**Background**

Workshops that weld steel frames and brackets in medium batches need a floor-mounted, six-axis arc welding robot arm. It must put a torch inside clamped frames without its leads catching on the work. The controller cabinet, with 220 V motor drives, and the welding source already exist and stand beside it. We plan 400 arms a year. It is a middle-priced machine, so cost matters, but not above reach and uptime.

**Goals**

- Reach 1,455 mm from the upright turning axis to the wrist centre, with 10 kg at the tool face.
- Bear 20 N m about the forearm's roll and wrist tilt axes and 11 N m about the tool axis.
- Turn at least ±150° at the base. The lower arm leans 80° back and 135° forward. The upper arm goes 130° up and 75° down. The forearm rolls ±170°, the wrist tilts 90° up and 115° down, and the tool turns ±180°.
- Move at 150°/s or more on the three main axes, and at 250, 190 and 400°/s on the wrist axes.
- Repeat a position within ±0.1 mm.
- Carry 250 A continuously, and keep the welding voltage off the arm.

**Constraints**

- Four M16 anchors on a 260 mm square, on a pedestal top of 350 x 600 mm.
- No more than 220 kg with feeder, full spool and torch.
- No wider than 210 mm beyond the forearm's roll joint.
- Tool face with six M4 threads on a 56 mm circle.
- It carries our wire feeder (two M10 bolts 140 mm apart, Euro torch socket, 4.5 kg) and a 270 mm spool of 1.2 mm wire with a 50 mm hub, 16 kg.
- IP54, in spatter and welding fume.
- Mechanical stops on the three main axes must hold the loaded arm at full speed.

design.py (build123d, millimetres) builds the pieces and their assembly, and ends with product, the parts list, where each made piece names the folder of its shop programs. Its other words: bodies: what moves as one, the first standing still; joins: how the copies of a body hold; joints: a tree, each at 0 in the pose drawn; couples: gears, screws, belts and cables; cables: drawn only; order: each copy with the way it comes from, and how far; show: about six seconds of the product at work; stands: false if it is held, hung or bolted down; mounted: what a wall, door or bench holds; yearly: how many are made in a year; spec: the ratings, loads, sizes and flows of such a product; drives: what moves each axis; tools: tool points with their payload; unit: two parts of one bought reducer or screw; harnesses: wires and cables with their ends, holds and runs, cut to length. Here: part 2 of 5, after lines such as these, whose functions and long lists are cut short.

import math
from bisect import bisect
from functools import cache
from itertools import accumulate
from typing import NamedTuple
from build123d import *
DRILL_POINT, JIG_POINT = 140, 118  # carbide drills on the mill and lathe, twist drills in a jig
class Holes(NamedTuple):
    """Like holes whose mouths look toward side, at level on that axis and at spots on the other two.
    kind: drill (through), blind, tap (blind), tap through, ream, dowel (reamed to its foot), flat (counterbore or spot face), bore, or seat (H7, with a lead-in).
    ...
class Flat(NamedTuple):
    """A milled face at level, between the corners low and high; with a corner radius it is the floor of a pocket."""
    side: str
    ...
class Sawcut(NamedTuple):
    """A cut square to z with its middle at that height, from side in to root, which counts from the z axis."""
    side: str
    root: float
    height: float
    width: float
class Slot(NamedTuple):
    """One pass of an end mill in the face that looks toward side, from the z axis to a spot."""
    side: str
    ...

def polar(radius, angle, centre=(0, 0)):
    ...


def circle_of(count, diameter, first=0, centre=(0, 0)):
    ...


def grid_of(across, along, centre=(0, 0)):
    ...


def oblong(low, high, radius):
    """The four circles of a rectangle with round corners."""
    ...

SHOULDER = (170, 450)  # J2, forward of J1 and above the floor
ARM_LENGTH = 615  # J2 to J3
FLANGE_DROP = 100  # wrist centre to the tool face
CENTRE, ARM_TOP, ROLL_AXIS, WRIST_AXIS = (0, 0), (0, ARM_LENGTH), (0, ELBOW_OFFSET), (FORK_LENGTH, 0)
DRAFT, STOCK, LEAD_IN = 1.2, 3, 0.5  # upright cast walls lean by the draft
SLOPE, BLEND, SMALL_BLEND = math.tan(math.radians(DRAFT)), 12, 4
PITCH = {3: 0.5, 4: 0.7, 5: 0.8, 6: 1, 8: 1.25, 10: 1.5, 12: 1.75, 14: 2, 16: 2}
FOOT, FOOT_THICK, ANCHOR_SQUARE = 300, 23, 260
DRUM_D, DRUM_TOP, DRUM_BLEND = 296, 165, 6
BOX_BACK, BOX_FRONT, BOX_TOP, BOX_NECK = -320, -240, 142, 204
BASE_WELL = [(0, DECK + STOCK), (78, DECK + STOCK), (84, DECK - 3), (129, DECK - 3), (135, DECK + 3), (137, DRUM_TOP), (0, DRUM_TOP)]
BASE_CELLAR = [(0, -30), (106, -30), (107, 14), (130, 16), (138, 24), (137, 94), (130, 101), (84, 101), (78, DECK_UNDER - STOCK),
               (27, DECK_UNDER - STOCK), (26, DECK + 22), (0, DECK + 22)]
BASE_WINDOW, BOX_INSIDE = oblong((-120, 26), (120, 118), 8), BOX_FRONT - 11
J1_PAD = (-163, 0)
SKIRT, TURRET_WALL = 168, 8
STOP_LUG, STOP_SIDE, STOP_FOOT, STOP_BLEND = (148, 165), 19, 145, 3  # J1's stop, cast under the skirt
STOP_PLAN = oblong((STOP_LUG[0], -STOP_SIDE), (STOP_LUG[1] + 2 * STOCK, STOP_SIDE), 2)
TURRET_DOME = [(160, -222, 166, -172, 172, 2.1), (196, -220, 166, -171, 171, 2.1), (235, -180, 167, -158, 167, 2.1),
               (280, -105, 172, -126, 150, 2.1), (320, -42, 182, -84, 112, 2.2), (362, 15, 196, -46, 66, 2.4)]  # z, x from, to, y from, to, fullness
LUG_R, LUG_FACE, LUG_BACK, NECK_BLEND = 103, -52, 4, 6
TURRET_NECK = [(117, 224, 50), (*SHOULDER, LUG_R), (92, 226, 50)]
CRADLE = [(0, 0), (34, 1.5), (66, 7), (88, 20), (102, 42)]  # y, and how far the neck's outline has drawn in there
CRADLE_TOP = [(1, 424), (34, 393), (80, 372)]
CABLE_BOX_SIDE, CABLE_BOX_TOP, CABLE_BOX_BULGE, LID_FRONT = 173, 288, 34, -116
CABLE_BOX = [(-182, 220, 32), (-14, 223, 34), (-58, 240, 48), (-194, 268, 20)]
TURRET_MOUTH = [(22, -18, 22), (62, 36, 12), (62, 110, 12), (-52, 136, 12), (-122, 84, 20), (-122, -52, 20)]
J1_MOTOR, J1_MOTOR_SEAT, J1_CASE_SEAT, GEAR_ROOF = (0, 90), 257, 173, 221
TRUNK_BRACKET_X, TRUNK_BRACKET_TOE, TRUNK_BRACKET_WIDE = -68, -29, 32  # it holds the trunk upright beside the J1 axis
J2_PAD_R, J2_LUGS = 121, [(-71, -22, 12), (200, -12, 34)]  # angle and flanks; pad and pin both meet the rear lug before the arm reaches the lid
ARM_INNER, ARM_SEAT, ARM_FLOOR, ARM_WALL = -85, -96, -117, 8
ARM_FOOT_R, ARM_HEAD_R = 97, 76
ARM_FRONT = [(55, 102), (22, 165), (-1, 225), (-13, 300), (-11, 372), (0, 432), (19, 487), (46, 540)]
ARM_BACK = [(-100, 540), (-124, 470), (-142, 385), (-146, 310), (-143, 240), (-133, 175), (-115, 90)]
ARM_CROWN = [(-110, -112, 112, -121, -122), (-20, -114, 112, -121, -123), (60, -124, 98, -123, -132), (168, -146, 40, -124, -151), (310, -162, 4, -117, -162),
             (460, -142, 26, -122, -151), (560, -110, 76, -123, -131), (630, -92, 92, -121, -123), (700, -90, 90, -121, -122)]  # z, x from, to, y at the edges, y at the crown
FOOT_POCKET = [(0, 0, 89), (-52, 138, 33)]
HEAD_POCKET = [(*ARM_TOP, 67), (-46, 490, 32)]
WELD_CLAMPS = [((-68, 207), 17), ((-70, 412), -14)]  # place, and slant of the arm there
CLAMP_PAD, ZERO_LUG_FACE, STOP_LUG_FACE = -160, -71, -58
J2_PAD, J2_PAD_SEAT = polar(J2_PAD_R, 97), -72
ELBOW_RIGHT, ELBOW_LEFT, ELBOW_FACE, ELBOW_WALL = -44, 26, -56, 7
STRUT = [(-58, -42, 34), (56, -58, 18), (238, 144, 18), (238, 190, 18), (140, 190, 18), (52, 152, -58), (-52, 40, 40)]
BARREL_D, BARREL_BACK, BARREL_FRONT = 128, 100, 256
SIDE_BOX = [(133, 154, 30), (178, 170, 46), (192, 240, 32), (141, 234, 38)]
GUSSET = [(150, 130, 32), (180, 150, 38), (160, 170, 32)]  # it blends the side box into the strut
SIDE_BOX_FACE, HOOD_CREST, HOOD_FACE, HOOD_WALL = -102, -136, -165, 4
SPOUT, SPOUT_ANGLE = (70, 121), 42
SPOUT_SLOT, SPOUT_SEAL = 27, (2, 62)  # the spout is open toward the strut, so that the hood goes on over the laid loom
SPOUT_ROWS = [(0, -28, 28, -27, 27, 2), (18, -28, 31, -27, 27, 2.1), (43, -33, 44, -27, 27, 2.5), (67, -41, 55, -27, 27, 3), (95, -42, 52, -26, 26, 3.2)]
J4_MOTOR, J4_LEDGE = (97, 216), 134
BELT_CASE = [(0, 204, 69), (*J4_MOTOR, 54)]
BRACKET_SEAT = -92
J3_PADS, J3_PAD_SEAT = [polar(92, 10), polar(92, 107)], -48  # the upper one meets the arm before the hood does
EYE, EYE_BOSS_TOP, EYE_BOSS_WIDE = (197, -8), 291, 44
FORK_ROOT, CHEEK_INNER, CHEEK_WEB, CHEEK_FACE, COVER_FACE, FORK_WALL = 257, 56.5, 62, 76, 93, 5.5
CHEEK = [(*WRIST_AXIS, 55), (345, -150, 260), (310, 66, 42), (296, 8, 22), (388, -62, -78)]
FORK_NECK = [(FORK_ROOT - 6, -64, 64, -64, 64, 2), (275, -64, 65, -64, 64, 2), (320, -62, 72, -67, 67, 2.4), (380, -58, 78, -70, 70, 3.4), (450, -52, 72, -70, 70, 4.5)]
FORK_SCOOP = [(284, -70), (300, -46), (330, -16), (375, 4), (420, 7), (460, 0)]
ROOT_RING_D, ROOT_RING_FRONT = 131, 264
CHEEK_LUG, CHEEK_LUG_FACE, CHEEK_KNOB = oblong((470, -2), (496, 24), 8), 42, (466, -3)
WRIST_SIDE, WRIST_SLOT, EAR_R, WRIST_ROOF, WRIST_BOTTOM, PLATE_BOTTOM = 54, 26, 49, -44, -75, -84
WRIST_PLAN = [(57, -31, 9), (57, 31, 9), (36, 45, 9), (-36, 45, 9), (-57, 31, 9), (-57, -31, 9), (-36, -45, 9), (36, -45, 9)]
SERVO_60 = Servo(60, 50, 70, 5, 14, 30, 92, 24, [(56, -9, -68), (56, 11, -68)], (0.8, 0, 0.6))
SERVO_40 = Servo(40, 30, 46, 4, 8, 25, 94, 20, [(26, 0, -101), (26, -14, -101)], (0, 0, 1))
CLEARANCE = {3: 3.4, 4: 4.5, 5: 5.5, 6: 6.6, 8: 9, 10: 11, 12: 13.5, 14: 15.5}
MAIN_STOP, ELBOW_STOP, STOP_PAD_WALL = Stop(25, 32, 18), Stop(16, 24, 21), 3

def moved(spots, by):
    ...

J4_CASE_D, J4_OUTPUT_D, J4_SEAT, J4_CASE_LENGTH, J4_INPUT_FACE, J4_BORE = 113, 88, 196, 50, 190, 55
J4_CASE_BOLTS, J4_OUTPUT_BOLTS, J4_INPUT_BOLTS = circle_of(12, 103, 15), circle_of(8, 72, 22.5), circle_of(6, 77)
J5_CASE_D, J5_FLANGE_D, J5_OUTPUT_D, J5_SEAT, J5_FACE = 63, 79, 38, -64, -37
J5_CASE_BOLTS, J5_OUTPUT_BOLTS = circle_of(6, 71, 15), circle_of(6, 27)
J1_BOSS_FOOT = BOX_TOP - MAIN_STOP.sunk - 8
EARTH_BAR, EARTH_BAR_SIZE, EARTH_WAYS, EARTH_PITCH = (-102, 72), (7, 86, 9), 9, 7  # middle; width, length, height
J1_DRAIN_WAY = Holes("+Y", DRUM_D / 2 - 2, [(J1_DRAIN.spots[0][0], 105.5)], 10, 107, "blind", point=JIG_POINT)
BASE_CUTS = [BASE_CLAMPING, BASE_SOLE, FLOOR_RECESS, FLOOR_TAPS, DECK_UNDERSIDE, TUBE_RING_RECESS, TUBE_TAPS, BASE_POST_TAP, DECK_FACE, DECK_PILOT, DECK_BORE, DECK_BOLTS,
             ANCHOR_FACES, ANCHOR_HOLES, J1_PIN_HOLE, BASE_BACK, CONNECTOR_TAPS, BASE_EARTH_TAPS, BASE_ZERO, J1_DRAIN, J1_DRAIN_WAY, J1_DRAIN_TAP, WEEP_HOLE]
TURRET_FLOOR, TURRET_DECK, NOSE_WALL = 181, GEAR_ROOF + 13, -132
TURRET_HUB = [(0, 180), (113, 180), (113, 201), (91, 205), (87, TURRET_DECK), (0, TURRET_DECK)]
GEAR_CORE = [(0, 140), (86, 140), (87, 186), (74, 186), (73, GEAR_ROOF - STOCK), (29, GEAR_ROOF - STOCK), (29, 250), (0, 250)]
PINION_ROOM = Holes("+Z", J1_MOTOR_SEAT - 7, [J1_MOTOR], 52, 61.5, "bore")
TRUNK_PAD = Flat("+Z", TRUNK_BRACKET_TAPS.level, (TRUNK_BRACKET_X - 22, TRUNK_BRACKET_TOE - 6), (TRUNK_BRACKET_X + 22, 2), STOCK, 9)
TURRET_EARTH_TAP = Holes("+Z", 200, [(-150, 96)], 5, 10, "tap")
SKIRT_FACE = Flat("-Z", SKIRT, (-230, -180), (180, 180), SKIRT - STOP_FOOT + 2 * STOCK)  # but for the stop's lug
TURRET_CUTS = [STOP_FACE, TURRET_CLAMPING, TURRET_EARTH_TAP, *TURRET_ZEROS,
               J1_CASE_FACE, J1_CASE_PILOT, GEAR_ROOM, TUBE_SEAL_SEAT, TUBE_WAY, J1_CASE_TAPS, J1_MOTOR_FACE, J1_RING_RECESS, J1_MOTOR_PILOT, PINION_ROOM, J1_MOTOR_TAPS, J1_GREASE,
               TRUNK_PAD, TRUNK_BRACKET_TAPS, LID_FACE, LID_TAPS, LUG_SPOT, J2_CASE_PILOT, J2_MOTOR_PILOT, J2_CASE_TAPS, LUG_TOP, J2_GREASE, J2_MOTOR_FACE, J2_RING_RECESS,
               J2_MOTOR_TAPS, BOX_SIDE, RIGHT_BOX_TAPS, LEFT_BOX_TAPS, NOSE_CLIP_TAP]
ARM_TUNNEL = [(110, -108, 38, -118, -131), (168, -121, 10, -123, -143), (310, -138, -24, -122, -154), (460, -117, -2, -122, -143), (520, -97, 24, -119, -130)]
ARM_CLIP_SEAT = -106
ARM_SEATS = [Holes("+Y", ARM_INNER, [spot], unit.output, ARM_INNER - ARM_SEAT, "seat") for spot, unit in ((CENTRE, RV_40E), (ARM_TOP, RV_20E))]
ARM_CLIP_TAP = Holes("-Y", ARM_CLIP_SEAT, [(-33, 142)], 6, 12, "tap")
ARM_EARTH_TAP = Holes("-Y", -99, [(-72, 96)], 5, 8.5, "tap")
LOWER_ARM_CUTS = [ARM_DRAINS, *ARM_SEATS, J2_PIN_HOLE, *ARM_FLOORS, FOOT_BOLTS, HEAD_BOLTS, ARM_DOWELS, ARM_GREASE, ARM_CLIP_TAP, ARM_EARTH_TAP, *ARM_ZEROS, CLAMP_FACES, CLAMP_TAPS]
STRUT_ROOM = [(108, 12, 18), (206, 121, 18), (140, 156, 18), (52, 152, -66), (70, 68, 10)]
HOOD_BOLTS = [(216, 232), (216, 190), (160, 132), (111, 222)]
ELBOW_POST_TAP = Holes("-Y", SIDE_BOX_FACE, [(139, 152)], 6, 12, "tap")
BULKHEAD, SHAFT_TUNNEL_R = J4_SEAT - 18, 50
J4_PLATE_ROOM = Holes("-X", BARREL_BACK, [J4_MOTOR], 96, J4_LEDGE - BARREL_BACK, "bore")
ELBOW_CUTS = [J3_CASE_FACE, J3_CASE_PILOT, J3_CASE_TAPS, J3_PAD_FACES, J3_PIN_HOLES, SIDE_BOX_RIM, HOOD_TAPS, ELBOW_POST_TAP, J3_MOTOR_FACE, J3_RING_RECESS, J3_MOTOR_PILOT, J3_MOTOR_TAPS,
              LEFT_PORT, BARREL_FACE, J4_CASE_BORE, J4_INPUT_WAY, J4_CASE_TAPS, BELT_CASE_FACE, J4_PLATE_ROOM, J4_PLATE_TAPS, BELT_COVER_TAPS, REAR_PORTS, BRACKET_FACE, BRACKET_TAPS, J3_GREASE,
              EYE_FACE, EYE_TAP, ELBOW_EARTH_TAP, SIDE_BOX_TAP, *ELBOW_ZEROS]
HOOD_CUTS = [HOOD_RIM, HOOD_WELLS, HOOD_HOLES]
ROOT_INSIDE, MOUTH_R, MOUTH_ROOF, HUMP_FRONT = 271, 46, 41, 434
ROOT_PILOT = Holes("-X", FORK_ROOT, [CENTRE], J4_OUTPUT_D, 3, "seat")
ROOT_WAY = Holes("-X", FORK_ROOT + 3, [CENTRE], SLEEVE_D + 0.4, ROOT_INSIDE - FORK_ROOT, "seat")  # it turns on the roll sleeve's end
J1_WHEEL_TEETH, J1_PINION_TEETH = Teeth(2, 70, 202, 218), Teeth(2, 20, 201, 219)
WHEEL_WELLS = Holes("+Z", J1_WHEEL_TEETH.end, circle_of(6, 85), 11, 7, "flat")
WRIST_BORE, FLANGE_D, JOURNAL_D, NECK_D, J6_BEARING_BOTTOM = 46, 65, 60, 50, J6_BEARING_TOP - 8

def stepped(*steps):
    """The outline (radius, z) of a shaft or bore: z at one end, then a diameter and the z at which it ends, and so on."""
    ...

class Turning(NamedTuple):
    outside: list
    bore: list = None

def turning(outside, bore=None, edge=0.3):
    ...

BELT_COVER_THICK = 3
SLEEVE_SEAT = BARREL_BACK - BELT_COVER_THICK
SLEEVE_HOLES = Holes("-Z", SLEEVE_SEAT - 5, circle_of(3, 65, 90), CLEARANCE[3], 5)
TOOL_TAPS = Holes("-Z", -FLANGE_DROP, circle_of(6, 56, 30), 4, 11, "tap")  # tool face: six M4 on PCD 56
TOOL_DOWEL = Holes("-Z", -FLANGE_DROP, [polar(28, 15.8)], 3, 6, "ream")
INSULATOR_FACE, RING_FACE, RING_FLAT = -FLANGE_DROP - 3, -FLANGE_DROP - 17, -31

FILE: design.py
INSULATOR = turning((INSULATOR_FACE, 70, -FLANGE_DROP, WRIST_BORE - 0.1, 3 - FLANGE_DROP), (40,))
INSULATOR_HOLES = [Holes("+Z", -FLANGE_DROP, TOOL_TAPS.spots, CLEARANCE[4], 3), Holes("+Z", -FLANGE_DROP, TOOL_DOWEL.spots, 3.1, 3)]
TORCH_RING = turning((RING_FACE, 72, INSULATOR_FACE), (40,), 0.8)
RING_WELLS = Holes("-Z", RING_FACE, TOOL_TAPS.spots, 10.5, 7.5, "flat")
RING_HOLES = Holes("-Z", RING_FACE + RING_WELLS.depth, TOOL_TAPS.spots, 5.5, INSULATOR_FACE - RING_FACE - RING_WELLS.depth)
SLEEVE_COLLAR = (10, 2.5)  # glass-epoxy, under a steel washer; the screws are tightened to 2 N m, 2.5 kN, which is 63 MPa on the part that the ring backs
RING_TAPS = Holes("-X", RING_FLAT, [(y, (INSULATOR_FACE + RING_FACE) / 2) for y in (-5, 5)], 5, 13, "tap through")
RING_DOWEL = Holes("+Z", INSULATOR_FACE, TOOL_DOWEL.spots, TOOL_DOWEL.d, 4.2, "dowel", point=JIG_POINT)
BAR_DOWEL = Holes("+Z", RING_FACE, [(RING_FLAT + 3.5, 0)], 3, 4.2, "dowel", point=JIG_POINT)
RING_CUTS = [RING_WELLS, RING_HOLES, Flat("-X", RING_FLAT, (-22, RING_FACE - 2), (22, INSULATOR_FACE + 2), 6), RING_TAPS, RING_DOWEL, BAR_DOWEL._replace(side="-Z")]
CLAMP_TOP, CLAMP_BOTTOM, CLAMP_WIDE, CLAMP_FRONT, CLAMP_BORE, TORCH_D, SLIT = -176, -203, 46, 30, 34, 30, 2
CLAMP_MIDDLE = (CLAMP_TOP + CLAMP_BOTTOM) / 2
CLAMP_HALF = [(CLAMP_FRONT - 3, 10), (13, CLAMP_WIDE / 2 - 3), (-14, CLAMP_WIDE / 2 - 3), (RING_FLAT + 3, 15)]
CLAMP_PLAN = [(x, sign * y, 3) for sign in (1, -1) for x, y in CLAMP_HALF[::sign]]
CLAMP_TAPS_BACK = Holes("-X", RING_FLAT, grid_of(18, 14, (0, CLAMP_MIDDLE)), 5, 10, "tap")
KEY_FLOOR = 4 - TORCH_D / 2  # an insulating dowel clocks clamp, bush and torch body to the bar


def key_hole(level, end):
    return Holes("-X", level, [(0, CLAMP_MIDDLE)], 4, end - level, "dowel", point=JIG_POINT)


PINCH = [(22, CLAMP_MIDDLE)]
PINCH_HOLE = Holes("-Y", -9, PINCH, CLEARANCE[5], 8.5)
TORCH_CLAMP_CUTS = [Holes("+Z", CLAMP_TOP, [CENTRE], CLAMP_BORE, CLAMP_TOP - CLAMP_BOTTOM + 0.5, "seat"), CLAMP_TAPS_BACK, key_hole(RING_FLAT, 1 - CLAMP_BORE / 2),
                    Holes("-Y", -CLAMP_WIDE / 2, PINCH, 9.5, CLAMP_WIDE / 2 + PINCH_HOLE.level, "flat"), PINCH_HOLE, Holes("+Y", 21, PINCH, 5, 20.5, "tap through")]
BAR_BACK, BAR_LEDGE, BAR_WIDE = RING_FLAT - 8, RING_FLAT + 7, 32  # the bar's two ledges bear on the ring's underside and on the clamp's top
BAR_PLAN = oblong((-BAR_WIDE / 2, CLAMP_BOTTOM), (BAR_WIDE / 2, INSULATOR_FACE - 1), 3)
BAR_REBATES = [Flat("+X", RING_FLAT, (-BAR_WIDE, low), (BAR_WIDE, high), BAR_LEDGE - RING_FLAT) for low, high in ((RING_FACE, INSULATOR_FACE + 2), (CLAMP_BOTTOM - 2, CLAMP_TOP))]
BAR_HOLES = [Holes("-X", BAR_BACK, taps.spots, CLEARANCE[5], RING_FLAT - BAR_BACK) for taps in (RING_TAPS, CLAMP_TAPS_BACK)]
BAR_KEY = key_hole(BAR_BACK, RING_FLAT)._replace(kind="ream")
# The bush keeps the welding voltage off clamp, bar and ring; the insulator under the flange is the second barrier.
BODY_SHOULDER = CLAMP_BOTTOM - 1.5
TORCH_BUSH = turning((BODY_SHOULDER, 39, CLAMP_BOTTOM, CLAMP_BORE - 0.04, CLAMP_TOP + 1.5), (TORCH_D,))
BUSH_KEY = key_hole(-CLAMP_BORE / 2, 1 - TORCH_D / 2)
BODY_TOP, SENSOR_TOP, SENSOR_BOTTOM, HOLDER_TOP, HOLDER_BOTTOM, BODY_D = -155, -226, -260, -295, -323, 36
SPIGOT_D, SPIGOT_LENGTH, COLLAR, CROSS_SLIT = 16, 26, 11, 1.5  # each spigot passes the current through a pinched collar, 500 mm2
CABLE_END_D, CABLE_END_TOP = 27, -FLANGE_DROP - 8
TORCH_BOOT = turning((BODY_TOP, 37, BODY_TOP + 18, 34, CABLE_END_TOP), (CABLE_END_D - 0.4,), 0.5)
TORCH_BODY = turning((SENSOR_TOP, BODY_D, BODY_SHOULDER, TORCH_D - 0.05, BODY_TOP), (SPIGOT_D, SENSOR_TOP + SPIGOT_LENGTH + 1, 8, BODY_TOP - SPIGOT_LENGTH - 1, SPIGOT_D), 0.5)


def pinch(side, spot):
    """Well, hole and thread for a collar's screw, whose head looks toward that negative side."""
    return [Holes(side, -BODY_D / 2, [spot], 8, BODY_D / 2 - 5.5, "flat"), Holes(side, -5.5, [spot], CLEARANCE[4], 4.5), Holes(side, 0, [spot], 4, 15, "tap through")]


UPPER_COLLAR = [Sawcut("+X", 0, BODY_TOP - COLLAR - CROSS_SLIT / 2, CROSS_SLIT), Slot("+Z", BODY_TOP, (BODY_D / 2, 0), 3, COLLAR + 0.5), *pinch("-Y", (11.2, BODY_TOP - COLLAR / 2))]
LOWER_COLLAR = [Sawcut("+Y", 0, SENSOR_TOP + COLLAR + CROSS_SLIT / 2, CROSS_SLIT), Slot("-Z", SENSOR_TOP, (0, BODY_D / 2 + 2), 3, COLLAR + 0.5), *pinch("-X", (13.3, SENSOR_TOP + COLLAR / 2))]
BODY_TAP = Holes("-Y", -BODY_D / 2, [(0, SENSOR_TOP + 12)], 5, 11, "tap through")  # its screw finds a flat, and clocks the sensor
BODY_KEY = key_hole(-TORCH_D / 2, KEY_FLOOR)
NECK_TUBE, NECK_WALL, NECK_KNEE, NECK_ANGLE, NECK_RADIUS, NECK_END, NECK_JACKET = 14, 3, -352, 22, 70, 64, 0.75
NECK_TOP, LINER_D, LINER_TOP = (HOLDER_TOP + HOLDER_BOTTOM) / 2, 3.5, BODY_TOP + 20
NECK_LEAD, NECK_LEAD_ANGLE = 2, 15  # lead-in for the nipple's O-ring, ISO 3601-2
NECK_MOUTH = [(NECK_TUBE / 2 - NECK_WALL + (NECK_LEAD - deep) * math.tan(math.radians(NECK_LEAD_ANGLE)), NECK_TOP - deep) for deep in (0, NECK_LEAD)]
NECK_PIN = Holes("+Y", NECK_TUBE / 2, [(0, HOLDER_BOTTOM + 3)], 3, NECK_WALL + 0.5)
PEG_D, PEG_END = NECK_PIN.d - 0.03, 10.3  # pins in the sensor's stem and in the neck find the holder's slots, so that a new neck keeps the tool point
HOLDER_PLAN = oblong((-21, -14), (14, 14), 4)
HOLDER_HOLES = Holes("-Y", -14, [(-13, HOLDER_TOP - 7), (-13, HOLDER_BOTTOM + 7)], CLEARANCE[4], 13.5)
NECK_HOLDER_CUTS = [Holes("+Z", HOLDER_TOP, [CENTRE], NECK_TUBE, HOLDER_TOP - HOLDER_BOTTOM + 0.5, "ream"), HOLDER_HOLES, Holes("+Y", 14, HOLDER_HOLES.spots, 4, 13.5, "tap through"),
                    Sawcut("-X", 0, NECK_TOP, CROSS_SLIT), *(Slot(side, level, (0, PEG_END + 0.2), NECK_PIN.d, 5) for side, level in (("+Z", HOLDER_TOP), ("-Z", HOLDER_BOTTOM)))]
FINE_PITCH, BUSH_THREAD, NOZZLE_THREAD = 1, (12, 68, 80), (15, 82, 94)  # diameter, from, to; these and what follows count from the neck's knee
RUN_OUT = 1.5 * FINE_PITCH  # an inside thread starts so much later, clear of the outside one's last turn
DIFFUSER = turning((55, 18, 66, BUSH_THREAD[0], BUSH_THREAD[2], 10, 116), (NECK_TUBE + 0.1, NECK_END, 5))
TIP_TAP, TIP_THREAD = Holes("+Z", 116, [CENTRE], 6, 10, "tap through"), 8
GAS_HOLES = Holes("+X", 5, [(0, 98), (0, 102.5)], 2.5, 10)
NOZZLE_BUSH = turning((66, 18, 80, NOZZLE_THREAD[0], NOZZLE_THREAD[2]), (BUSH_THREAD[0] + 0.6, BUSH_THREAD[1] + RUN_OUT, BUSH_THREAD[0], BUSH_THREAD[2] + 2, BUSH_THREAD[0] - FINE_PITCH))
NOZZLE = Turning([(8.7, 80), (9, 80.3), (9, 122), (7.8, 142)],
                 [(8, 80), *stepped(80.2, NOZZLE_THREAD[0] + 0.6, NOZZLE_THREAD[1] + RUN_OUT, NOZZLE_THREAD[0], NOZZLE_THREAD[2] + 2, NOZZLE_THREAD[0] - FINE_PITCH, 122), (6.5, 142)])
NOZZLE_GROOVE = (17, 102, 104)  # diameter, from, to

# ---- Plates and brackets
PLATE_THICK, PANEL_THICK, LID_THICK, FLOOR_THICK, BRACKET_THICK, BRACKET_BEND = 3, 4, 2, 2, 5, 6
CONNECTOR_PLATE = oblong((-136, 7), (136, 137), 6)
POWER_SOCKET, SIGNAL_SOCKET = ((-50, 95), 112), ((68, 95), 65)  # middle and length of the cut-outs for housings 24B and 10B
SOCKET_HIGH, GLAND_HOLE, FITTING_HOLE, TIE_HOLE = 35, 25.4, 14.4, 8
SOCKET_TAPS = Holes("-X", BOX_BACK - PANEL_THICK, [spot for middle, long in (POWER_SOCKET, SIGNAL_SOCKET) for spot in grid_of(long + 18, 32, middle)], 4, PANEL_THICK, "tap through")
WELD_SOCKET, GAS_FITTINGS = (-42, 50), [(-76, 42), (-100, 42)]
EARTH_TAP, EARTH_WASHER = Holes("+X", BOX_BACK, [(-90, 64)], 6, PANEL_THICK, "tap through"), 0.7
BOARD_SIZE, BOARD_MIDDLE, BOARD_THICK, BOARD_STANDOFF = (124, 46), (46, 52), 1.6, 10
BOARD_BOLTS = grid_of(BOARD_SIZE[0] - 9, BOARD_SIZE[1] - 9)
CELL_HOLDER, CELL_HOLDER_PEGS = (-46, 12), [(2.75, 6), (49.25, -6)]  # Keystone 2460, from its plus pin
BOARD_TAPS = Holes("+X", BOX_BACK, moved(BOARD_BOLTS, BOARD_MIDDLE), 3, PANEL_THICK, "tap through")
GLAND, SPARE_PORT, SPARE_HOLES = (-168, 262), (-56, 254), [(-20, 244), (-39, 226)]
DRAINS = circle_of(2, 40)  # condensate leaves here, below the sill of the connector box
SPOOL, SPOOL_D, SPOOL_WIDE, SPOOL_NEAR = (-238, 388), 270, 103, 188
CONDUIT_FACE, CONDUIT_TAB, CONDUIT_TAB_END = -102, (491, 527), 260
CONDUIT_FOOT = (240, sum(CONDUIT_TAB) / 2)
CONDUIT_BEND = 10  # the tab's inside radius, wider for S355 than the mild steel brackets'
SPOOL_PLATE = [(-190, 204, 16), (-88, 204, 14), (-88, 276, 14), (-96, 390, -40), (-125, CONDUIT_TAB[0] - 5, -5), (-80, CONDUIT_TAB[0] + 5, 5),
               (-80, CONDUIT_TAB[1] - 5, 5), (-162, CONDUIT_TAB[1] - 16, 16), (*SPOOL, 40)]
FEEDER_SOLE, SHELF, BRACKET_SIDES, BRACKET_FOOT = 150, 147, (-43, 56), -40
FEEDER_BOLTS = [(-125, 34), (-265, 34)]  # M10, 140 apart
FEEDER_PAD = oblong((-281, 17), (-109, 51), 13)  # with a bush on each bolt, it keeps the live feeder off the earthed arm
FEEDER_PAD_HOLES = Holes("+Z", FEEDER_SOLE, FEEDER_BOLTS, CLEARANCE[12], FEEDER_SOLE - SHELF)
# A thick steel washer bridges each slot and backs the bush's whole collar; a second spreads the bolt's 20 kN (40 N m) on it, 41 MPa
SLOT_WASHER, BUSH_COLLAR, BOLT_WASHER = (13, 35, 5), (34, 4), (10.5, 28, 4)  # DIN 6340, M12 and M10: bore, outside, thickness
SHELF_PLAN = [(-165, BRACKET_SIDES[0]), (-284, 16), (-284, BRACKET_SIDES[1])]
TIE_FLANGE, TIE_FLANGE_END, TIE_HOLES = (64, 122), -194, grid_of(28, 26, (-164, 93))
TRUNK_CLIP_TAP = Holes("+Y", 5, [(TRUNK_BRACKET_X, 290)], 6, BRACKET_THICK, "tap through")
MOTOR_PLATE_THICK, SLOT_TRAVEL = 5, 4
SLEEVE_TAPS = Holes("-X", SLEEVE_SEAT, moved(SLEEVE_HOLES.spots, ROLL_AXIS), 3, BELT_COVER_THICK, "tap through")
J4_MOTOR_TAPS = Holes("-Z", 0, circle_of(4, SERVO_60.bolts, 45), 5, MOTOR_PLATE_THICK, "tap through")
WRIST_MOTOR_TAPS = Holes("-Z", 0, circle_of(4, SERVO_40.bolts, 45), 4, MOTOR_PLATE_THICK, "tap through")

# ---- Wire feeder
FEEDER_NOSE, FEEDER_INLET, FEEDER_FOOT = -28, -268, 14
WELD_ENTRY = Plane((-36, -32, 216), z_dir=(0.75, -0.6, 0.3)).location  # the welding cable's gland on the power block
EURO_THREAD, SWIVEL_END = (33, FEEDER_NOSE + 12, FEEDER_NOSE + 24), 46  # Euro torch socket, M33 x 2: diameter, from, to
FEEDER_MOTOR, FEEDER_KNOB, KNOB_THREAD = (-221, 217), (-200, -22, 268), 12
TRUNK_D, LOOM_D, WELD_CABLE_D, CLIP_BAND, GROMMET_BORE, WRIST_LEADS_D = 31, 23, 13.5, 1.5, 14, 9
HUB_SCREW, PULLEY_HUBS = -4.2, {8: 18, 14: 28}  # a stock pulley's set screws, from the belt's inner edge; its hub, by bore. At the motors' peak the keys bear 25 MPa
BASE_POST, ELBOW_POST, CLIP_SPLAY, REAR_WALL = 40, 20, 15, 7.8
WASHERS = {4: (4.3, 9, 0.8), 5: (5.3, 10, 1)}  # ISO 7089: bore, outside, thickness
SPIGOT_RINGS, NIPPLE_RING = (BODY_TOP - 21, SENSOR_TOP + 21), NECK_TOP - 5  # the gas way's O-rings
SPOOL_HUB_D, SPOOL_THREAD, WINDING_D = 50, 44, 250

# ---- Tapped holes of the bought units
J1_INPUT_TAPS = Holes("-Z", J1_CASE_SEAT - J1_WHEEL_TEETH.start, WHEEL_WELLS.spots, 6, 13, "tap")
J4_OUTPUT_TAPS = Holes("+Z", FORK_ROOT + ROOT_PILOT.depth, J4_OUTPUT_BOLTS, 5, 11, "tap")
J4_INPUT_TAPS = Holes("-Z", J4_INPUT_FACE, J4_INPUT_BOLTS, 3, 5, "tap through")
J5_OUTPUT_TAPS = Holes("-Z", -J5_FACE, J5_OUTPUT_BOLTS, 5, 9, "tap")
FEEDER_TAPS = Holes("-Z", FEEDER_SOLE, FEEDER_BOLTS, 10, FEEDER_FOOT, "tap through")
FEEDER_CASE_TAPS = [Holes("-Y", -64, circle_of(6, 96, 20, FEEDER_MOTOR), 4, 10, "tap"), Holes("-Y", -53, [(-150, 250), (-112, 238), (-80, 228), (-90, 186)], 4, 10, "tap")]
SPINDLE_TAP = Holes("-Z", CABLE_BOX_SIDE + BRACKET_THICK, [CENTRE], 12, 24, "tap")
PULLING_TAP = Holes("+Z", ELBOW_STOP.out, [CENTRE], 8, 12, "tap")
EARTH_HEIGHTS = [EARTH_BAR[1] + EARTH_PITCH * (k - EARTH_WAYS // 2) for k in range(EARTH_WAYS)]
EARTH_TERMINALS = Holes("+Y", EARTH_BAR[0] + EARTH_BAR_SIZE[0] / 2, [(BOX_INSIDE - 4, z) for z in EARTH_HEIGHTS], 4.5, EARTH_BAR_SIZE[0])


# ---------------------------------------------------------------- Features that the pieces share

def way(side):
    return Vector(*((axis == side[1]) * (1 if side[0] == "+" else -1) for axis in "XYZ"))


def across(side, level):
    """The sketch plane square to that axis; its x and y are the piece's other two axes."""
    return {"X": Plane.YZ.offset(level), "Y": Plane.XZ.offset(-level), "Z": Plane.XY.offset(level)}[side[-1]]


def seat(side, level, spot=CENTRE, turn=0):
    """A place on a face, with z pointing out of it."""
    plane = across(side, level)
    return Plane(plane.from_local_coords(spot), plane.x_dir, way(side)).location * Rot(0, 0, turn)


def mouths(holes, lift=0):
    return [seat(holes.side, holes.level, spot) * Pos(0, 0, lift) for spot in holes.spots]


def outline(rounds, inset=0):
    """The face round circles (x, y, radius), taken anticlockwise and joined by tangents; a negative radius is a hollow corner."""
    rounds = [((x, y), r - inset) for x, y, r in rounds]
    pairs = list(zip(rounds, rounds[1:] + rounds[:1]))
    out = [math.degrees(math.atan2(b[1] - a[1], b[0] - a[0]) - math.acos((ra - rb) / math.dist(a, b))) for (a, ra), (b, rb) in pairs]
    edges = []
    for k, ((a, ra), (b, rb)) in enumerate(pairs):
        swept = (out[k] - out[k - 1]) % 360 - 360 * (ra < 0)
        edges.append(Edge.make_three_point_arc(*(polar(ra, out[k - 1] + swept * t, a) for t in (0, 0.5, 1))))
        edges.append(Edge.make_line(polar(ra, out[k], a), polar(rb, out[k], b)))
    return Face(Wire(edges))


def disc(diameter, spot=CENTRE):
    return Pos(*spot) * Face(Wire.make_circle(diameter / 2))


def prism(face, side, start, end, draft=0, edge=0):
    """The face, extruded toward side from start to end, with draft, and with its far edge rounded."""
    with BuildPart() as block:
        sketch = across(side, start) * face
        extrude(sketch if sketch.normal_at().dot(way(side)) > 0 else -sketch, abs(end - start), taper=draft)
        if edge:
            fillet(block.faces().sort_by(Axis((0, 0, 0), way(side)))[-1].edges(), edge)
    return block.part


def turned(profile):
    """The solid of a profile (radius, z) about z."""
    with BuildPart() as part:
        with BuildSketch(Plane.XZ):
            Polygon(*profile, align=None)
        revolve(axis=Axis.Z)
    return part.part


def tube(outside, bore, start, end, edge=0):
    """A ring or rod along z, its outer edges broken."""
    r = outside / 2
    rim = [(r - edge, start), (r, start + edge), (r, end - edge), (r - edge, end)] if edge else [(r, start), (r, end)]
    return turned([(bore / 2, start), *rim, (bore / 2, end)])


def blended(body, addition, radius, where=lambda middle: True):
    """Two solids as one, with a fillet along those edges of their meeting whose middle lies where it is wanted."""
    with BuildPart() as both:
        add(body)
        add(addition)
        fillet([edge for edge in both.edges(Select.NEW) if where(edge @ 0.5)], radius)
    return both.part


def pilot(holes):
    """Diameter and full depth of the drill that goes before a tap or reamer."""
    if holes.kind in ("ream", "dowel"):
        return holes.d - 0.2, holes.depth + 1.5 * (holes.kind == "ream")
    return round(holes.d - PITCH[holes.d] + 0.01, 1), holes.depth + 3 * PITCH[holes.d]


def hole_profile(holes):
    r, top, floor, cone = holes.d / 2, holes.above, -holes.depth, math.tan(math.radians(holes.point / 2))
    if holes.kind in ("tap", "ream"):
        d, depth = pilot(holes)
        return [(0, top), (r, top), (r, floor), (d / 2, floor), (d / 2, -depth), (0, -depth - d / 2 / cone)]
    if holes.kind in ("blind", "dowel"):
        return [(0, top), (r, top), (r, floor), (0, floor - r / cone)]
    if holes.kind == "seat":
        return [(0, 0), (r + LEAD_IN, 0), (r, -LEAD_IN), (r, floor), (0, floor)]
    return [(0, top), (r, top), (r, floor), (0, floor)]


def machine(*features):
    """Cuts faces, pockets, slits, slots and holes from the piece that is being built."""
    for cut in features:
        if isinstance(cut, Flat):
            end = cut.level + cut.above * sum(way(cut.side))
            add(prism(outline(oblong(cut.low, cut.high, cut.radius or 1)), cut.side, cut.level, end), mode=Mode.SUBTRACT)
        elif isinstance(cut, Sawcut):
            with Locations(Plane((0, 0, cut.height), way(cut.side)).location * Pos(cut.root, 0, 0)):
                Box(40, 80, cut.width, align=(Align.MIN, Align.CENTER, Align.CENTER), mode=Mode.SUBTRACT)
        elif isinstance(cut, Slot):
            path = outline([(*CENTRE, cut.width / 2), (*cut.spot, cut.width / 2)])
            add(prism(path, cut.side, cut.level - cut.depth * sum(way(cut.side)), cut.level), mode=Mode.SUBTRACT)
        else:
            tool = turned(hole_profile(cut))
            with Locations(*mouths(cut)):
                add(tool, mode=Mode.SUBTRACT)


def section(x, y0, y1, z0, z1, n, slope):
    """The outline across X at x: y0 to y1 wide at the parting z = 0, z0 to z1 high. n: 2 an ellipse, 6 nearly square."""
    y, half, edges = (y0 + y1) / 2, (y1 - y0) / 2, []
    for high in (z1, z0):
        lean = min(slope * abs(high), 0.6 * half)
        turns = [k * math.pi / 400 for k in range(401)]
        rise = [abs(math.sin(t)) ** (2 / n) if 0 < k < 400 else 0 for k, t in enumerate(turns)]
        fine = [Vector(x, y + (half - lean * r) * math.copysign(abs(math.cos(t)) ** (2 / n), math.cos(t)), high * r) for t, r in zip(turns, rise)]
        run = [0, *accumulate((b - a).length for a, b in zip(fine, fine[1:]))]
        spots = [(bisect(run, s := run[-1] * k / 12) - 1, s) for k in range(1, 12)]
        points = [fine[0], *(fine[i] + (fine[i + 1] - fine[i]) * ((s - run[i]) / (run[i + 1] - run[i])) for i, s in spots), fine[-1]]
        ways = [Vector(0, -lean, sign * high).normalized() * (run[-1] / 12) for sign in (1, -1)]
        edges.append(Edge.make_spline(points, ways, parameters=list(range(13)), scale=False))
    return Wire(edges)


def even(rows, count=12):
    """Rows at even steps of their first size, on curves that pass through the given ones and never overshoot them."""
    rates = [[(v - u) / (b[0] - a[0]) for u, v in zip(a, b)] for a, b in zip(rows, rows[1:])]
    slopes = [rates[0], *([2 * p * q / (p + q) if p * q > 0 else 0 for p, q in zip(a, b)] for a, b in zip(rates, rates[1:])), rates[-1]]
    out = []
    for i in range(count):
        x = rows[0][0] + (rows[-1][0] - rows[0][0]) * i / (count - 1)
        k = min(bisect([r[0] for r in rows], x), len(rates)) - 1
        h = rows[k + 1][0] - rows[k][0]
        t = (x - rows[k][0]) / h
        out.append([(1 + 2 * t) * (1 - t) ** 2 * a + t * (1 - t) ** 2 * h * p + t * t * (3 - 2 * t) * b + t * t * (t - 1) * h * q
                    for a, b, p, q in zip(rows[k], rows[k + 1], slopes[k], slopes[k + 1])])
    return out


def sculpted(rows, plane):
    """A smooth solid through rows (x, y0, y1, z0, z1, n) along the plane's x, with draft from the plane."""
    return Solid.make_loft([plane * section(*row, 2 * SLOPE) for row in even(rows)])


# ---------------------------------------------------------------- The castings' outer forms, with their machining stock

@cache
def base_form():
    back = BOX_BACK - STOCK - 2
    with BuildPart() as box:
        with BuildSketch(Plane.XY.offset(-STOCK)) as plan:
            with Locations((BOX_FRONT / 2 - 10, 0)):
                Rectangle(-BOX_FRONT, BOX_NECK)
            add(outline(oblong((back + 0.5, 0.5 - FOOT / 2), (BOX_FRONT, FOOT / 2 - 0.5), 7.5)))
            fillet([v for v in plan.vertices() if abs(abs(v.Y) - BOX_NECK / 2) < 0.1], 16)
        extrude(amount=BOX_TOP + STOCK, taper=DRAFT)
        fillet(box.faces().sort_by(Axis.Z)[-1].edges(), 3)
    with BuildPart() as form:
        drum = Rot(0, 0, 180) * turned([(0, -STOCK), (DRUM_D / 2, -STOCK), (DRUM_D / 2 - SLOPE * (DRUM_TOP + STOCK), DRUM_TOP), (0, DRUM_TOP)])
        foot = oblong((back, -FOOT / 2), (FOOT / 2, FOOT / 2), 8)
        walls = blended(box.part, drum, SMALL_BLEND, lambda middle: middle.Z > 0)
        add(blended(walls, prism(outline(foot, -BLEND), "+Z", -STOCK, FOOT_THICK), DRUM_BLEND, lambda middle: middle.Z > 0))
        add(prism(outline(foot), "+Z", -STOCK, DRUM_TOP + 1, DRAFT), mode=Mode.INTERSECT)
        add(turned(BASE_WELL), mode=Mode.SUBTRACT)
    return form.part


def cable_box(inset=0):
    """The turret's cable box: its back bulges toward the middle."""
    half = CABLE_BOX_SIDE + STOCK if not inset else CABLE_BOX_SIDE - inset
    with BuildPart() as box:
        for y in (0, -half / 2, -half):
            bulge = CABLE_BOX_BULGE * (1 - (y / half) ** 2)
            with BuildSketch(across("Y", y)):
                add(outline([(x - bulge * (x < LID_FRONT), z, r) for x, z, r in CABLE_BOX], inset - (CABLE_BOX_SIDE + y) * SLOPE))
        loft()
        mirror(about=Plane.XZ)
    return box.part


def lid_plan(inset=0):
    """The outline of the lid on the cable box."""
    back, side = CABLE_BOX[-1][0] - CABLE_BOX[-1][2] + 1 + inset, CABLE_BOX_SIDE + 2 - inset
    with BuildSketch() as plan:
        with BuildLine():
            ThreePointArc((back, side), (back - CABLE_BOX_BULGE - 3, 0), (back, -side))
            Polyline((back, -side), (LID_FRONT - inset, -side), (LID_FRONT + 4 - inset, 0), (LID_FRONT - inset, side), (back, side))
        make_face()
    return plan.sketch.face()


def ridge(level, sign, reach=400):
    """All above (sign 1) or below (-1) two planes that fall away from the middle plane by the draft."""
    points = [(0, level), (reach, level - sign * reach * SLOPE), (reach, level + sign * 40), (-reach, level + sign * 40), (-reach, level - sign * reach * SLOPE)]
    return prism(Face(Wire.make_polygon(points)), "+X", -reach, reach)


def turret_neck(inset=0):
    """The shoulder lug on its neck, and the cradle under the motor."""
    with BuildPart() as neck:
        for y, drawn_in in CRADLE:
            with BuildSketch(across("Y", y * (1 - inset / CRADLE[-1][0]))):
                add(outline(TURRET_NECK, drawn_in * (1 - inset / 100) + inset))
        loft()
        with BuildSketch(Plane.YZ):
            with BuildLine():
                ThreePointArc(*CRADLE_TOP)
                Polyline(CRADLE_TOP[-1], (120, 364), (120, 600), (CRADLE_TOP[0][0], 600), CRADLE_TOP[0])
            make_face()
        extrude(amount=300, mode=Mode.SUBTRACT)
        add(prism(outline(TURRET_NECK, inset), "-Y", 0, LUG_FACE + 2 + inset, DRAFT, 4))
    return neck.part

@cache
def turret_form():
    with BuildPart() as form:
        add(blended(sculpted(TURRET_DOME, Plane.ZX), cable_box(), BLEND, lambda middle: middle.Y < -50 and middle.X > -30))
        add(ridge(SKIRT - 2 * STOCK, -1), mode=Mode.SUBTRACT)
        add(turret_neck())
        fillet(form.edges(Select.NEW), NECK_BLEND)
        add(prism(lid_plan(), "+Z", 262, 305) - ridge(CABLE_BOX_TOP + 6, 1))
        split(bisect_by=across("Y", CABLE_BOX_SIDE))  # the left side stays as cast
        with Locations(seat("+Y", LUG_BACK + STOCK, SHOULDER)):  # room for the motor
            Cone(90, 95, 120, align=(Align.CENTER, Align.CENTER, Align.MIN), mode=Mode.SUBTRACT)
        add(prism(disc(176, SHOULDER), "+Y", -2, LUG_BACK + STOCK, 10))
        add(prism(disc(195, SHOULDER), "-Y", LUG_FACE + 6, LUG_FACE - STOCK, 5))
        for side, sign in (("-Y", -1), ("+Y", 1)):  # J1's stop
            add(prism(outline(oblong((STOP_LUG[0] - 7, STOP_FOOT - 5), (STOP_LUG[1], SKIRT + 8), 2)), side, 0, sign * (STOP_SIDE + STOP_BLEND + STOCK), 4))
        for angle, first, last in J2_LUGS:  # the shoulder's stops
            for root, end in ((-34, LUG_FACE + 5), (-14, -68)):
                add(prism(Pos(*polar(J2_PAD_R, angle, SHOULDER)) * Rot(0, 0, angle) * outline(oblong((root, first), (14, last), 5)), "-Y", 0, end, 2, 2))
    return form.part


def arm_plan(inset=0):
    """The lower arm from the side: two bosses and the bowed edges between them."""
    with BuildSketch() as plan:
        with BuildLine():
            foot = CenterArc(CENTRE, ARM_FOOT_R - inset, 193, 198)
            head = CenterArc(ARM_TOP, ARM_HEAD_R - inset, -26, 187)
            Spline(foot @ 1, *moved(ARM_FRONT, (-1.1 * inset, 0)), head @ 0, tangents=(foot % 1, head % 0))
            Spline(head @ 1, *moved(ARM_BACK, (1.1 * inset, 0)), foot @ 0, tangents=(head % 1, foot % 0))
        make_face()
    return plan.sketch.face()


def crowned(rows, back):
    """A loft of sections that are flat at y = back and arched on the outer side."""
    wires = []
    for z, x0, x1, edge, crown in even(rows, 16):
        corners = [(x1, edge, z), (x1, back, z), (x0, back, z), (x0, edge, z)]
        wires.append(Wire([Edge.make_three_point_arc(corners[3], ((x0 + x1) / 2, crown, z), corners[0]), *(Edge.make_line(a, b) for a, b in zip(corners, corners[1:]))]))
    return Solid.make_loft(wires)


@cache
def lower_arm_form():
    with BuildPart() as form:
        add(Solid.make_loft([across("Y", ARM_INNER - deep) * arm_plan(deep * SLOPE).outer_wire() for deep in (0, 90)], ruled=True))
        add(crowned(ARM_CROWN, ARM_INNER + 10), mode=Mode.INTERSECT)
        fillet([e for e in form.edges() if e.bounding_box().max.Y < ARM_FLOOR + 10], 3)
        for spot, slant in WELD_CLAMPS:
            add(prism(Pos(*spot) * Rot(0, 0, slant) * outline(oblong((-27, -13), (27, 13), 8)), "-Y", -140, CLAMP_PAD - 2, 8))
        add(prism(outline(oblong((-42, 100), (22, 144), 14)), "+Y", ARM_INNER, J2_PAD_SEAT, 3))  # seat of the shoulder's pad
        for side, end in (("+Y", ZERO_LUG_FACE), ("-Y", ARM_INNER - 6)):  # the lug for the shoulder's zero mark
            add(prism(outline(oblong((6, 106), (46, 135), 5)), side, ARM_INNER, end, 3))
        add(prism(outline(oblong((-9, ARM_LENGTH - 116), (9, ARM_LENGTH - 80), 4)), "+Y", ARM_INNER, STOP_LUG_FACE, 2, 2))  # the elbow's stop
    return form.part


@cache
def elbow_form():
    with BuildPart() as form:
        add(prism(outline(STRUT), "-Y", 0, ELBOW_RIGHT, DRAFT, 14))
        for spot in J3_PADS:
            add(prism(disc(28, spot), "-Y", 0, J3_PAD_SEAT - 2, 2))
            fillet([edge for edge in form.edges(Select.NEW) if (edge @ 0.5).Y < -1], SMALL_BLEND - 1)
        add(prism(outline(STRUT), "+Y", 0, ELBOW_LEFT, DRAFT, 5))
        barrel = prism(disc(BARREL_D, ROLL_AXIS), "+X", BARREL_BACK - 2 * BLEND, BARREL_FRONT + STOCK + 2)
        side_box = prism(outline(SIDE_BOX, SIDE_BOX_FACE * SLOPE), "-Y", 0, SIDE_BOX_FACE - STOCK, DRAFT)
        add(blended(barrel, side_box, BLEND, lambda middle: middle.X > 190 and middle.Y < -5).split(across("X", BARREL_BACK + 1)))
        add(prism(outline(BELT_CASE), "+X", BARREL_BACK - 8, J4_LEDGE + 16) - Rot(0, 90, 0) * ridge(J4_LEDGE + 13, 1))
        add([Rot(0, 90, 0) * ridge(BARREL_BACK - STOCK - 2, -1) & prism(outline(BELT_CASE, -2), "+X", 60, 120), Rot(0, 90, 0) * ridge(BARREL_FRONT + STOCK + 1, 1)], mode=Mode.SUBTRACT)
        add(prism(disc(151), "-Y", -20, ELBOW_FACE - STOCK, DRAFT))
        for side, end in (("-Y", -62), ("+Y", 20)):  # lifting boss
            add(prism(outline(oblong((EYE[0] - EYE_BOSS_WIDE / 2, 244), (EYE[0] + EYE_BOSS_WIDE / 2, EYE_BOSS_TOP), 12)), side, 0, end, 2, 8))
        add(prism(outline(GUSSET), "-Y", ELBOW_RIGHT + 1, ELBOW_RIGHT - 26, 45))
        for side, end in (("-Y", -30), ("+Y", 22)):  # pad for the feeder's bracket
            add(prism(outline(oblong((BRACKET_SEAT - STOCK - 1, -38), (-70, 42), 3)), side, 0, end, DRAFT))
    return form.part


def spout_plane():
    return Plane((SPOUT[0], HOOD_CREST, SPOUT[1]), (polar(1, SPOUT_ANGLE)[0], 0, polar(1, SPOUT_ANGLE)[1]), (0, -1, 0))


@cache
def cable_hood_form():
    plan = outline(SIDE_BOX, -0.7)
    with BuildPart() as form:
        box = prism(plan, "-Y", HOOD_CREST, HOOD_FACE, DRAFT, 22) + prism(plan, "+Y", HOOD_CREST, SIDE_BOX_FACE + 2 * BLEND, DRAFT)
        add(blended(box, sculpted(SPOUT_ROWS, spout_plane()), BLEND))
        split(bisect_by=across("Y", SIDE_BOX_FACE + STOCK))
    return form.part


@cache
def fork_form():
    with BuildPart() as form:
        add(sculpted(FORK_NECK, Plane.XZ))
        for y in (-CHEEK_FACE, 0, CHEEK_FACE):
            scoop = moved(FORK_SCOOP, (-abs(y) * SLOPE, 1.3 * abs(y) * SLOPE))
            with BuildSketch(across("Y", y)):
                with BuildLine():
                    Spline(*scoop)
                    Polyline(scoop[-1], (scoop[-1][0], scoop[0][1]), scoop[0])
                make_face()
        loft(ruled=True, mode=Mode.SUBTRACT)
        add(seat("+X", 0) * tube(ROOT_RING_D, 0, FORK_ROOT - 8, ROOT_RING_FRONT + 3, 3))
        add(prism(disc(16, CHEEK_KNOB), "-Y", 0, 4 - CHEEK_FACE, DRAFT, 3))
        add(Rot(0, 90, 0) * ridge(FORK_ROOT - STOCK - 1, -1), mode=Mode.SUBTRACT)
        for side in ("-Y", "+Y"):
            add(prism(outline(CHEEK, -CHEEK_FACE * SLOPE), side, 0, CHEEK_FACE + STOCK, DRAFT))
    return form.part


@cache
def cover_form():
    return prism(outline(CHEEK, -0.2), "-Y", -CHEEK_FACE + 2, -COVER_FACE, 6, 6)


@cache
def wrist_form():
    with BuildPart() as form:
        plan = outline([(x - math.copysign(7, x), y + math.copysign(4.7, y), r) if abs(y) > abs(x) else (x, y, r) for x, y, r in WRIST_PLAN])
        add(prism(outline([(0, 0, EAR_R), (-44, -56, 7), (44, -56, 7)]), "+Y", -70, 70))
        add(prism(plan, "+Z", WRIST_BOTTOM - STOCK - 20, 60, DRAFT), mode=Mode.INTERSECT)
        with BuildSketch(Plane.YZ):  # the torch cable's way between the ears
            with Locations((0, WRIST_ROOF - 6)):
                Trapezoid(2 * (WRIST_SLOT + 70 * SLOPE), 110, 90 + DRAFT, align=(Align.CENTER, Align.MIN))
        extrude(amount=70, both=True, mode=Mode.SUBTRACT)
        fillet([edge for edge in form.edges() if edge.geom_type == GeomType.ELLIPSE and abs((edge @ 0.5).Y) < WRIST_SLOT + 2], 3)
        add(prism(plan, "+Z", WRIST_BOTTOM - STOCK, WRIST_ROOF, DRAFT, 7.5))
        add(prism(outline(oblong((31, -20), (61, 20), 14)), "+Z", WRIST_ROOF - 8, WRIST_ROOF + 12, 5, 11))
    return form.part


# ---------------------------------------------------------------- Castings: the form, less the cored room, then machined

@cache
def base_room():
    """The cellar under the deck, the tunnel to the box, the box and its window."""
    with BuildPart() as room:
        add(turned(BASE_CELLAR))
        add(prism(outline(oblong((-92, 13), (92, 98), 10)), "+X", BOX_FRONT - 20, -90))
        add(prism(outline(oblong((-91, 30), (91, 133), 10)), "+X", BOX_FRONT - 20, -150, edge=6))
        add(prism(disc(2 * MAIN_STOP.d, J1_PAD), "+Z", J1_BOSS_FOOT, BOX_TOP), mode=Mode.SUBTRACT)  # boss for the stop pin
        x, z = J1_DRAIN_WAY.spots[0]
        add(prism(outline(oblong((x - 12, z - 10), (x + 12, z + 5), 6)), "+Y", 70, DRUM_D / 2), mode=Mode.SUBTRACT)  # rib for the grease drain
        add(prism(outline(oblong((-139, 10), (139, 134), 10)), "+X", BOX_BACK + 13, BOX_INSIDE, edge=6))
        add(prism(outline(BASE_WINDOW), "+X", BOX_BACK - 30, BOX_BACK + 15))
    return room.part


def make_base():
    with BuildPart() as base:
        add(base_form())
        add(base_room(), mode=Mode.SUBTRACT)
        machine(*BASE_CUTS)
    return base.part


@cache
def turret_room():
    """The well round the gear case, the cable box with its windows, and the hollow in the neck."""
    with BuildPart() as room:
        add(sculpted([(z - 4, x0 + 13, min(x1, 168) - TURRET_WALL, y0 + TURRET_WALL, y1 - TURRET_WALL, n) for z, x0, x1, y0, y1, n in even(TURRET_DOME)[:11]], Plane.ZX))
        add(prism(outline(oblong((-260, -157), (-20, 154), 14)), "+Z", 180, CABLE_BOX_TOP - 14) & cable_box(TURRET_WALL))
        add(prism(outline([(116, 226, 38), (184, 326, 22), (80, 326, 22)]), "+Y", -39, 56, edge=16))
        add(prism(outline(TURRET_MOUTH), "+Z", 180, 400))
        add(prism(outline(oblong((-206, -138), (-136, 138), 14)), "+Z", 240, CABLE_BOX_TOP + 40))
        add(prism(outline([(-176, 224, 18), (-16, 226, 18), (-58, 246, 22), (-132, 292, -22), (-169, 262, 19)]), "-Y", NOSE_WALL, -CABLE_BOX_SIDE - 30))
        add(prism(outline([(-16, 236, 19), (16, 292, 19), (-8, 300, 19)]), "-Y", NOSE_WALL, -CABLE_BOX_SIDE - 30))  # the loom's way out
        add(prism(outline([(-46, 254, 12), (-6, 226, 12), (0, 280, 12)]), "+Y", NOSE_WALL, NOSE_WALL + 22), mode=Mode.SUBTRACT)  # seat of its clip
        add(turned(TURRET_HUB), mode=Mode.SUBTRACT)
        add(prism(outline(oblong((-74, 60), (73, 210), 12)), "+Z", J1_MOTOR_SEAT - 2, 400))
        add(prism(outline(oblong((-56, J1_MOTOR[1] - 55), (56, J1_MOTOR[1] + 56), 9)), "+Z", J1_MOTOR_SEAT - 16, J1_MOTOR_SEAT + STOCK), mode=Mode.SUBTRACT)
        add(prism(disc(70, J1_MOTOR), "+Z", 170, J1_MOTOR_SEAT - 8), mode=Mode.SUBTRACT)  # the pinion's case carries the motor's pad
        add(prism(disc(22, TURRET_EARTH_TAP.spots[0]), "+Z", 170, TURRET_EARTH_TAP.level), mode=Mode.SUBTRACT)
        add(prism(outline(oblong(TRUNK_PAD.low, TRUNK_PAD.high, TRUNK_PAD.radius), 4), "+Z", 190, TRUNK_PAD.level + STOCK), mode=Mode.SUBTRACT)
        add(prism(outline(STOP_PLAN, -STOP_BLEND), "+Z", 170, 202), mode=Mode.SUBTRACT)  # it backs the stop's lug
        split(bisect_by=Plane.XY.offset(TURRET_FLOOR))
        add(turned(GEAR_CORE))
        add(prism(disc(PINION_ROOM.d - 2 * STOCK, J1_MOTOR), "+Z", 194, J1_MOTOR_SEAT + 10))
    return room.part


def shoulder_room():
    steps = [(0, -30), (77, -30), (77, 27), (52, 27), (52, 90), (0, 90)]
    return seat("+Y", LUG_FACE, SHOULDER) * turned(steps)


def skirt_stock():
    """What is milled off under the skirt, round the stop's lug and its blend."""
    with BuildPart() as stock:
        with BuildSketch(Plane.XY.offset(SKIRT)):
            add(outline(oblong(SKIRT_FACE.low, SKIRT_FACE.high, 1)))
            add(outline(STOP_PLAN), mode=Mode.SUBTRACT)
        extrude(amount=-SKIRT_FACE.above)
        fillet(stock.faces().sort_by(Axis.Z)[-1].inner_wires()[0].edges(), STOP_BLEND)
    return stock.part


def make_turret():
    with BuildPart() as turret:
        add(turret_form())
        add([turret_room(), shoulder_room()], mode=Mode.SUBTRACT)
        add(skirt_stock(), mode=Mode.SUBTRACT)
        machine(*TURRET_CUTS)
    return turret.part


@cache
def lower_arm_room():
    """The two pockets, and the tunnel that takes the loom from one to the other."""
    with BuildPart() as room:
        back = ARM_INNER - ARM_WALL
        for pocket in (FOOT_POCKET, HEAD_POCKET):
            add(prism(outline(pocket), "-Y", back - 0.5, -185))
            add(prism(disc(2 * pocket[0][2] + 1, pocket[0][:2]), "-Y", back, ARM_FLOOR + 1), mode=Mode.SUBTRACT)
            add(prism(disc(2 * pocket[0][2] - 3, pocket[0][:2]), "-Y", back, ARM_FLOOR - STOCK), mode=Mode.SUBTRACT)
        add(crowned(ARM_TUNNEL, back))
        add([prism(disc(recess.d - 2 * STOCK, recess.spots[0]), "+Y", ARM_SEAT + STOCK, ARM_INNER + 15) for recess in ARM_SEATS])
        x, z = ARM_CLIP_TAP.spots[0]
        add(prism(outline([(x, z, 11), (x - 28, z, 11)]), "-Y", back + 1, ARM_CLIP_SEAT, 3), mode=Mode.SUBTRACT)
        add(prism(disc(2 * MAIN_STOP.d, J2_PAD), "-Y", back + 1, ARM_CLIP_SEAT, 3), mode=Mode.SUBTRACT)  # boss for the stop pin
        add(prism(disc(16, ARM_EARTH_TAP.spots[0]), "-Y", back + 1, ARM_EARTH_TAP.level, 3), mode=Mode.SUBTRACT)
    return room.part


def make_lower_arm():
    with BuildPart() as arm:
        add(lower_arm_form())
        add(lower_arm_room(), mode=Mode.SUBTRACT)
        machine(*LOWER_ARM_CUTS)
    return arm.part


@cache
def elbow_room():
    """The side box, the hollow strut, the barrel with its bulkhead, and the belt case."""
    with BuildPart() as room:
        add(prism(outline(SIDE_BOX, ELBOW_WALL), "+Y", SIDE_BOX_FACE - 30, -22, edge=6))
        add(prism(outline(STRUT_ROOM), "+Y", ELBOW_RIGHT + ELBOW_WALL + 2, ELBOW_LEFT - ELBOW_WALL, edge=4))
        add(prism(disc(BARREL_D + 2, ROLL_AXIS), "+X", BULKHEAD, BARREL_FRONT), mode=Mode.SUBTRACT)
        add(prism(disc(2 * (SHAFT_TUNNEL_R + ELBOW_WALL), ROLL_AXIS), "+X", BARREL_BACK, BULKHEAD), mode=Mode.SUBTRACT)  # keeps the cables off the J4 pulley
        add(prism(disc(2 * ELBOW_STOP.d, J3_PADS[0]), "+Y", J3_PAD_SEAT, -12), mode=Mode.SUBTRACT)  # boss for a stop pin
        for spot in HOOD_BOLTS:
            add(prism(disc(15, spot), "+Y", SIDE_BOX_FACE - STOCK, SIDE_BOX_FACE + 19), mode=Mode.SUBTRACT)
        x, z = ELBOW_POST_TAP.spots[0]
        add(prism(outline([(x, z, 8), (x, z - 22, 10)]), "+Y", SIDE_BOX_FACE - STOCK, SIDE_BOX_FACE + 20), mode=Mode.SUBTRACT)
        steps = [(0, BARREL_BACK - 35), (46, BARREL_BACK - 35), (46, J4_LEDGE), (SHAFT_TUNNEL_R, J4_LEDGE + 8), (SHAFT_TUNNEL_R, BULKHEAD), (42, BULKHEAD),
                 (42, J4_SEAT + STOCK), (53.5, J4_SEAT + STOCK), (53.5, BARREL_FRONT + 35), (0, BARREL_FRONT + 35)]
        add(seat("+X", 0, ROLL_AXIS) * turned(steps))
        add(prism(outline([(*ROLL_AXIS, 39), (*J4_MOTOR, 34)]), "+X", BARREL_BACK - 35, J4_LEDGE - 8))
        add(prism(disc(J4_PLATE_ROOM.d - 2 * STOCK, J4_MOTOR), "+X", BARREL_BACK - 35, J4_LEDGE - STOCK))
        add(prism(outline([(*corner, 9) for corner in grid_of(50, 46, J4_MOTOR)]), "+X", J4_LEDGE - 6, J4_LEDGE + 20))
    return room.part


def elbow_joint_room():
    steps = [(0, -30), (58, -30), (58, 42), (32, 44), (32, 69), (53, 69), (54, 110), (0, 110)]
    return seat("+Y", ELBOW_FACE) * turned(steps)


def make_elbow_housing():
    with BuildPart() as housing:
        add(elbow_form())
        add([elbow_room(), elbow_joint_room()], mode=Mode.SUBTRACT)
        machine(*ELBOW_CUTS)
    return housing.part


@cache
def cable_hood_room():
    with BuildPart() as room:
        add(prism(outline(SIDE_BOX, HOOD_WALL), "-Y", SIDE_BOX_FACE + 25, HOOD_FACE + HOOD_WALL, edge=18))
        inner = [(s, y0 + HOOD_WALL, y1 - HOOD_WALL, z0 + HOOD_WALL, z1 - HOOD_WALL, n) for s, y0, y1, z0, z1, n in SPOUT_ROWS]
        add(sculpted([(-25, *inner[0][1:]), *inner], spout_plane()))
        add(prism(outline([(*polar(along, SPOUT_ANGLE, SPOUT), SPOUT_SLOT / 2) for along in (-5, 70)]), "+Y", HOOD_CREST, SIDE_BOX_FACE + 2 * STOCK))
        for spot in HOOD_BOLTS:
            add(prism(disc(17, spot), "-Y", SIDE_BOX_FACE + STOCK, HOOD_FACE), mode=Mode.SUBTRACT)
    return room.part


def make_cable_hood():
    with BuildPart() as hood:
        add(cable_hood_form())
        add(cable_hood_room(), mode=Mode.SUBTRACT)
        machine(*HOOD_CUTS)
    return hood.part


@cache
def fork_channel():
    """The torch cable's way: a round mouth under the hump, then the open gap between the cheeks."""
    with BuildPart() as room:
        add(prism(disc(2 * MOUTH_R), "+X", ROOT_INSIDE + 2, HUMP_FRONT + 10))
        split(bisect_by=Plane.XY.offset(MOUTH_ROOF), keep=Keep.BOTTOM)
        add(prism(disc(ROOT_WAY.d - 2 * STOCK), "+X", FORK_ROOT - 35, ROOT_INSIDE + 4))
        with BuildSketch():
            side = [(HUMP_FRONT, MOUTH_R - 8), (HUMP_FRONT + 9, MOUTH_R + 1), (490, MOUTH_R + 4), (526, CHEEK_INNER), (725, CHEEK_INNER)]
            Polygon(*[(x, -y) for x, y in side], *side[::-1], align=None)
        extrude(amount=125, both=True)
        add(prism(outline(CHEEK_LUG), "-Y", CHEEK_INNER, CHEEK_LUG_FACE, 5, 4), mode=Mode.SUBTRACT)
    return room.part
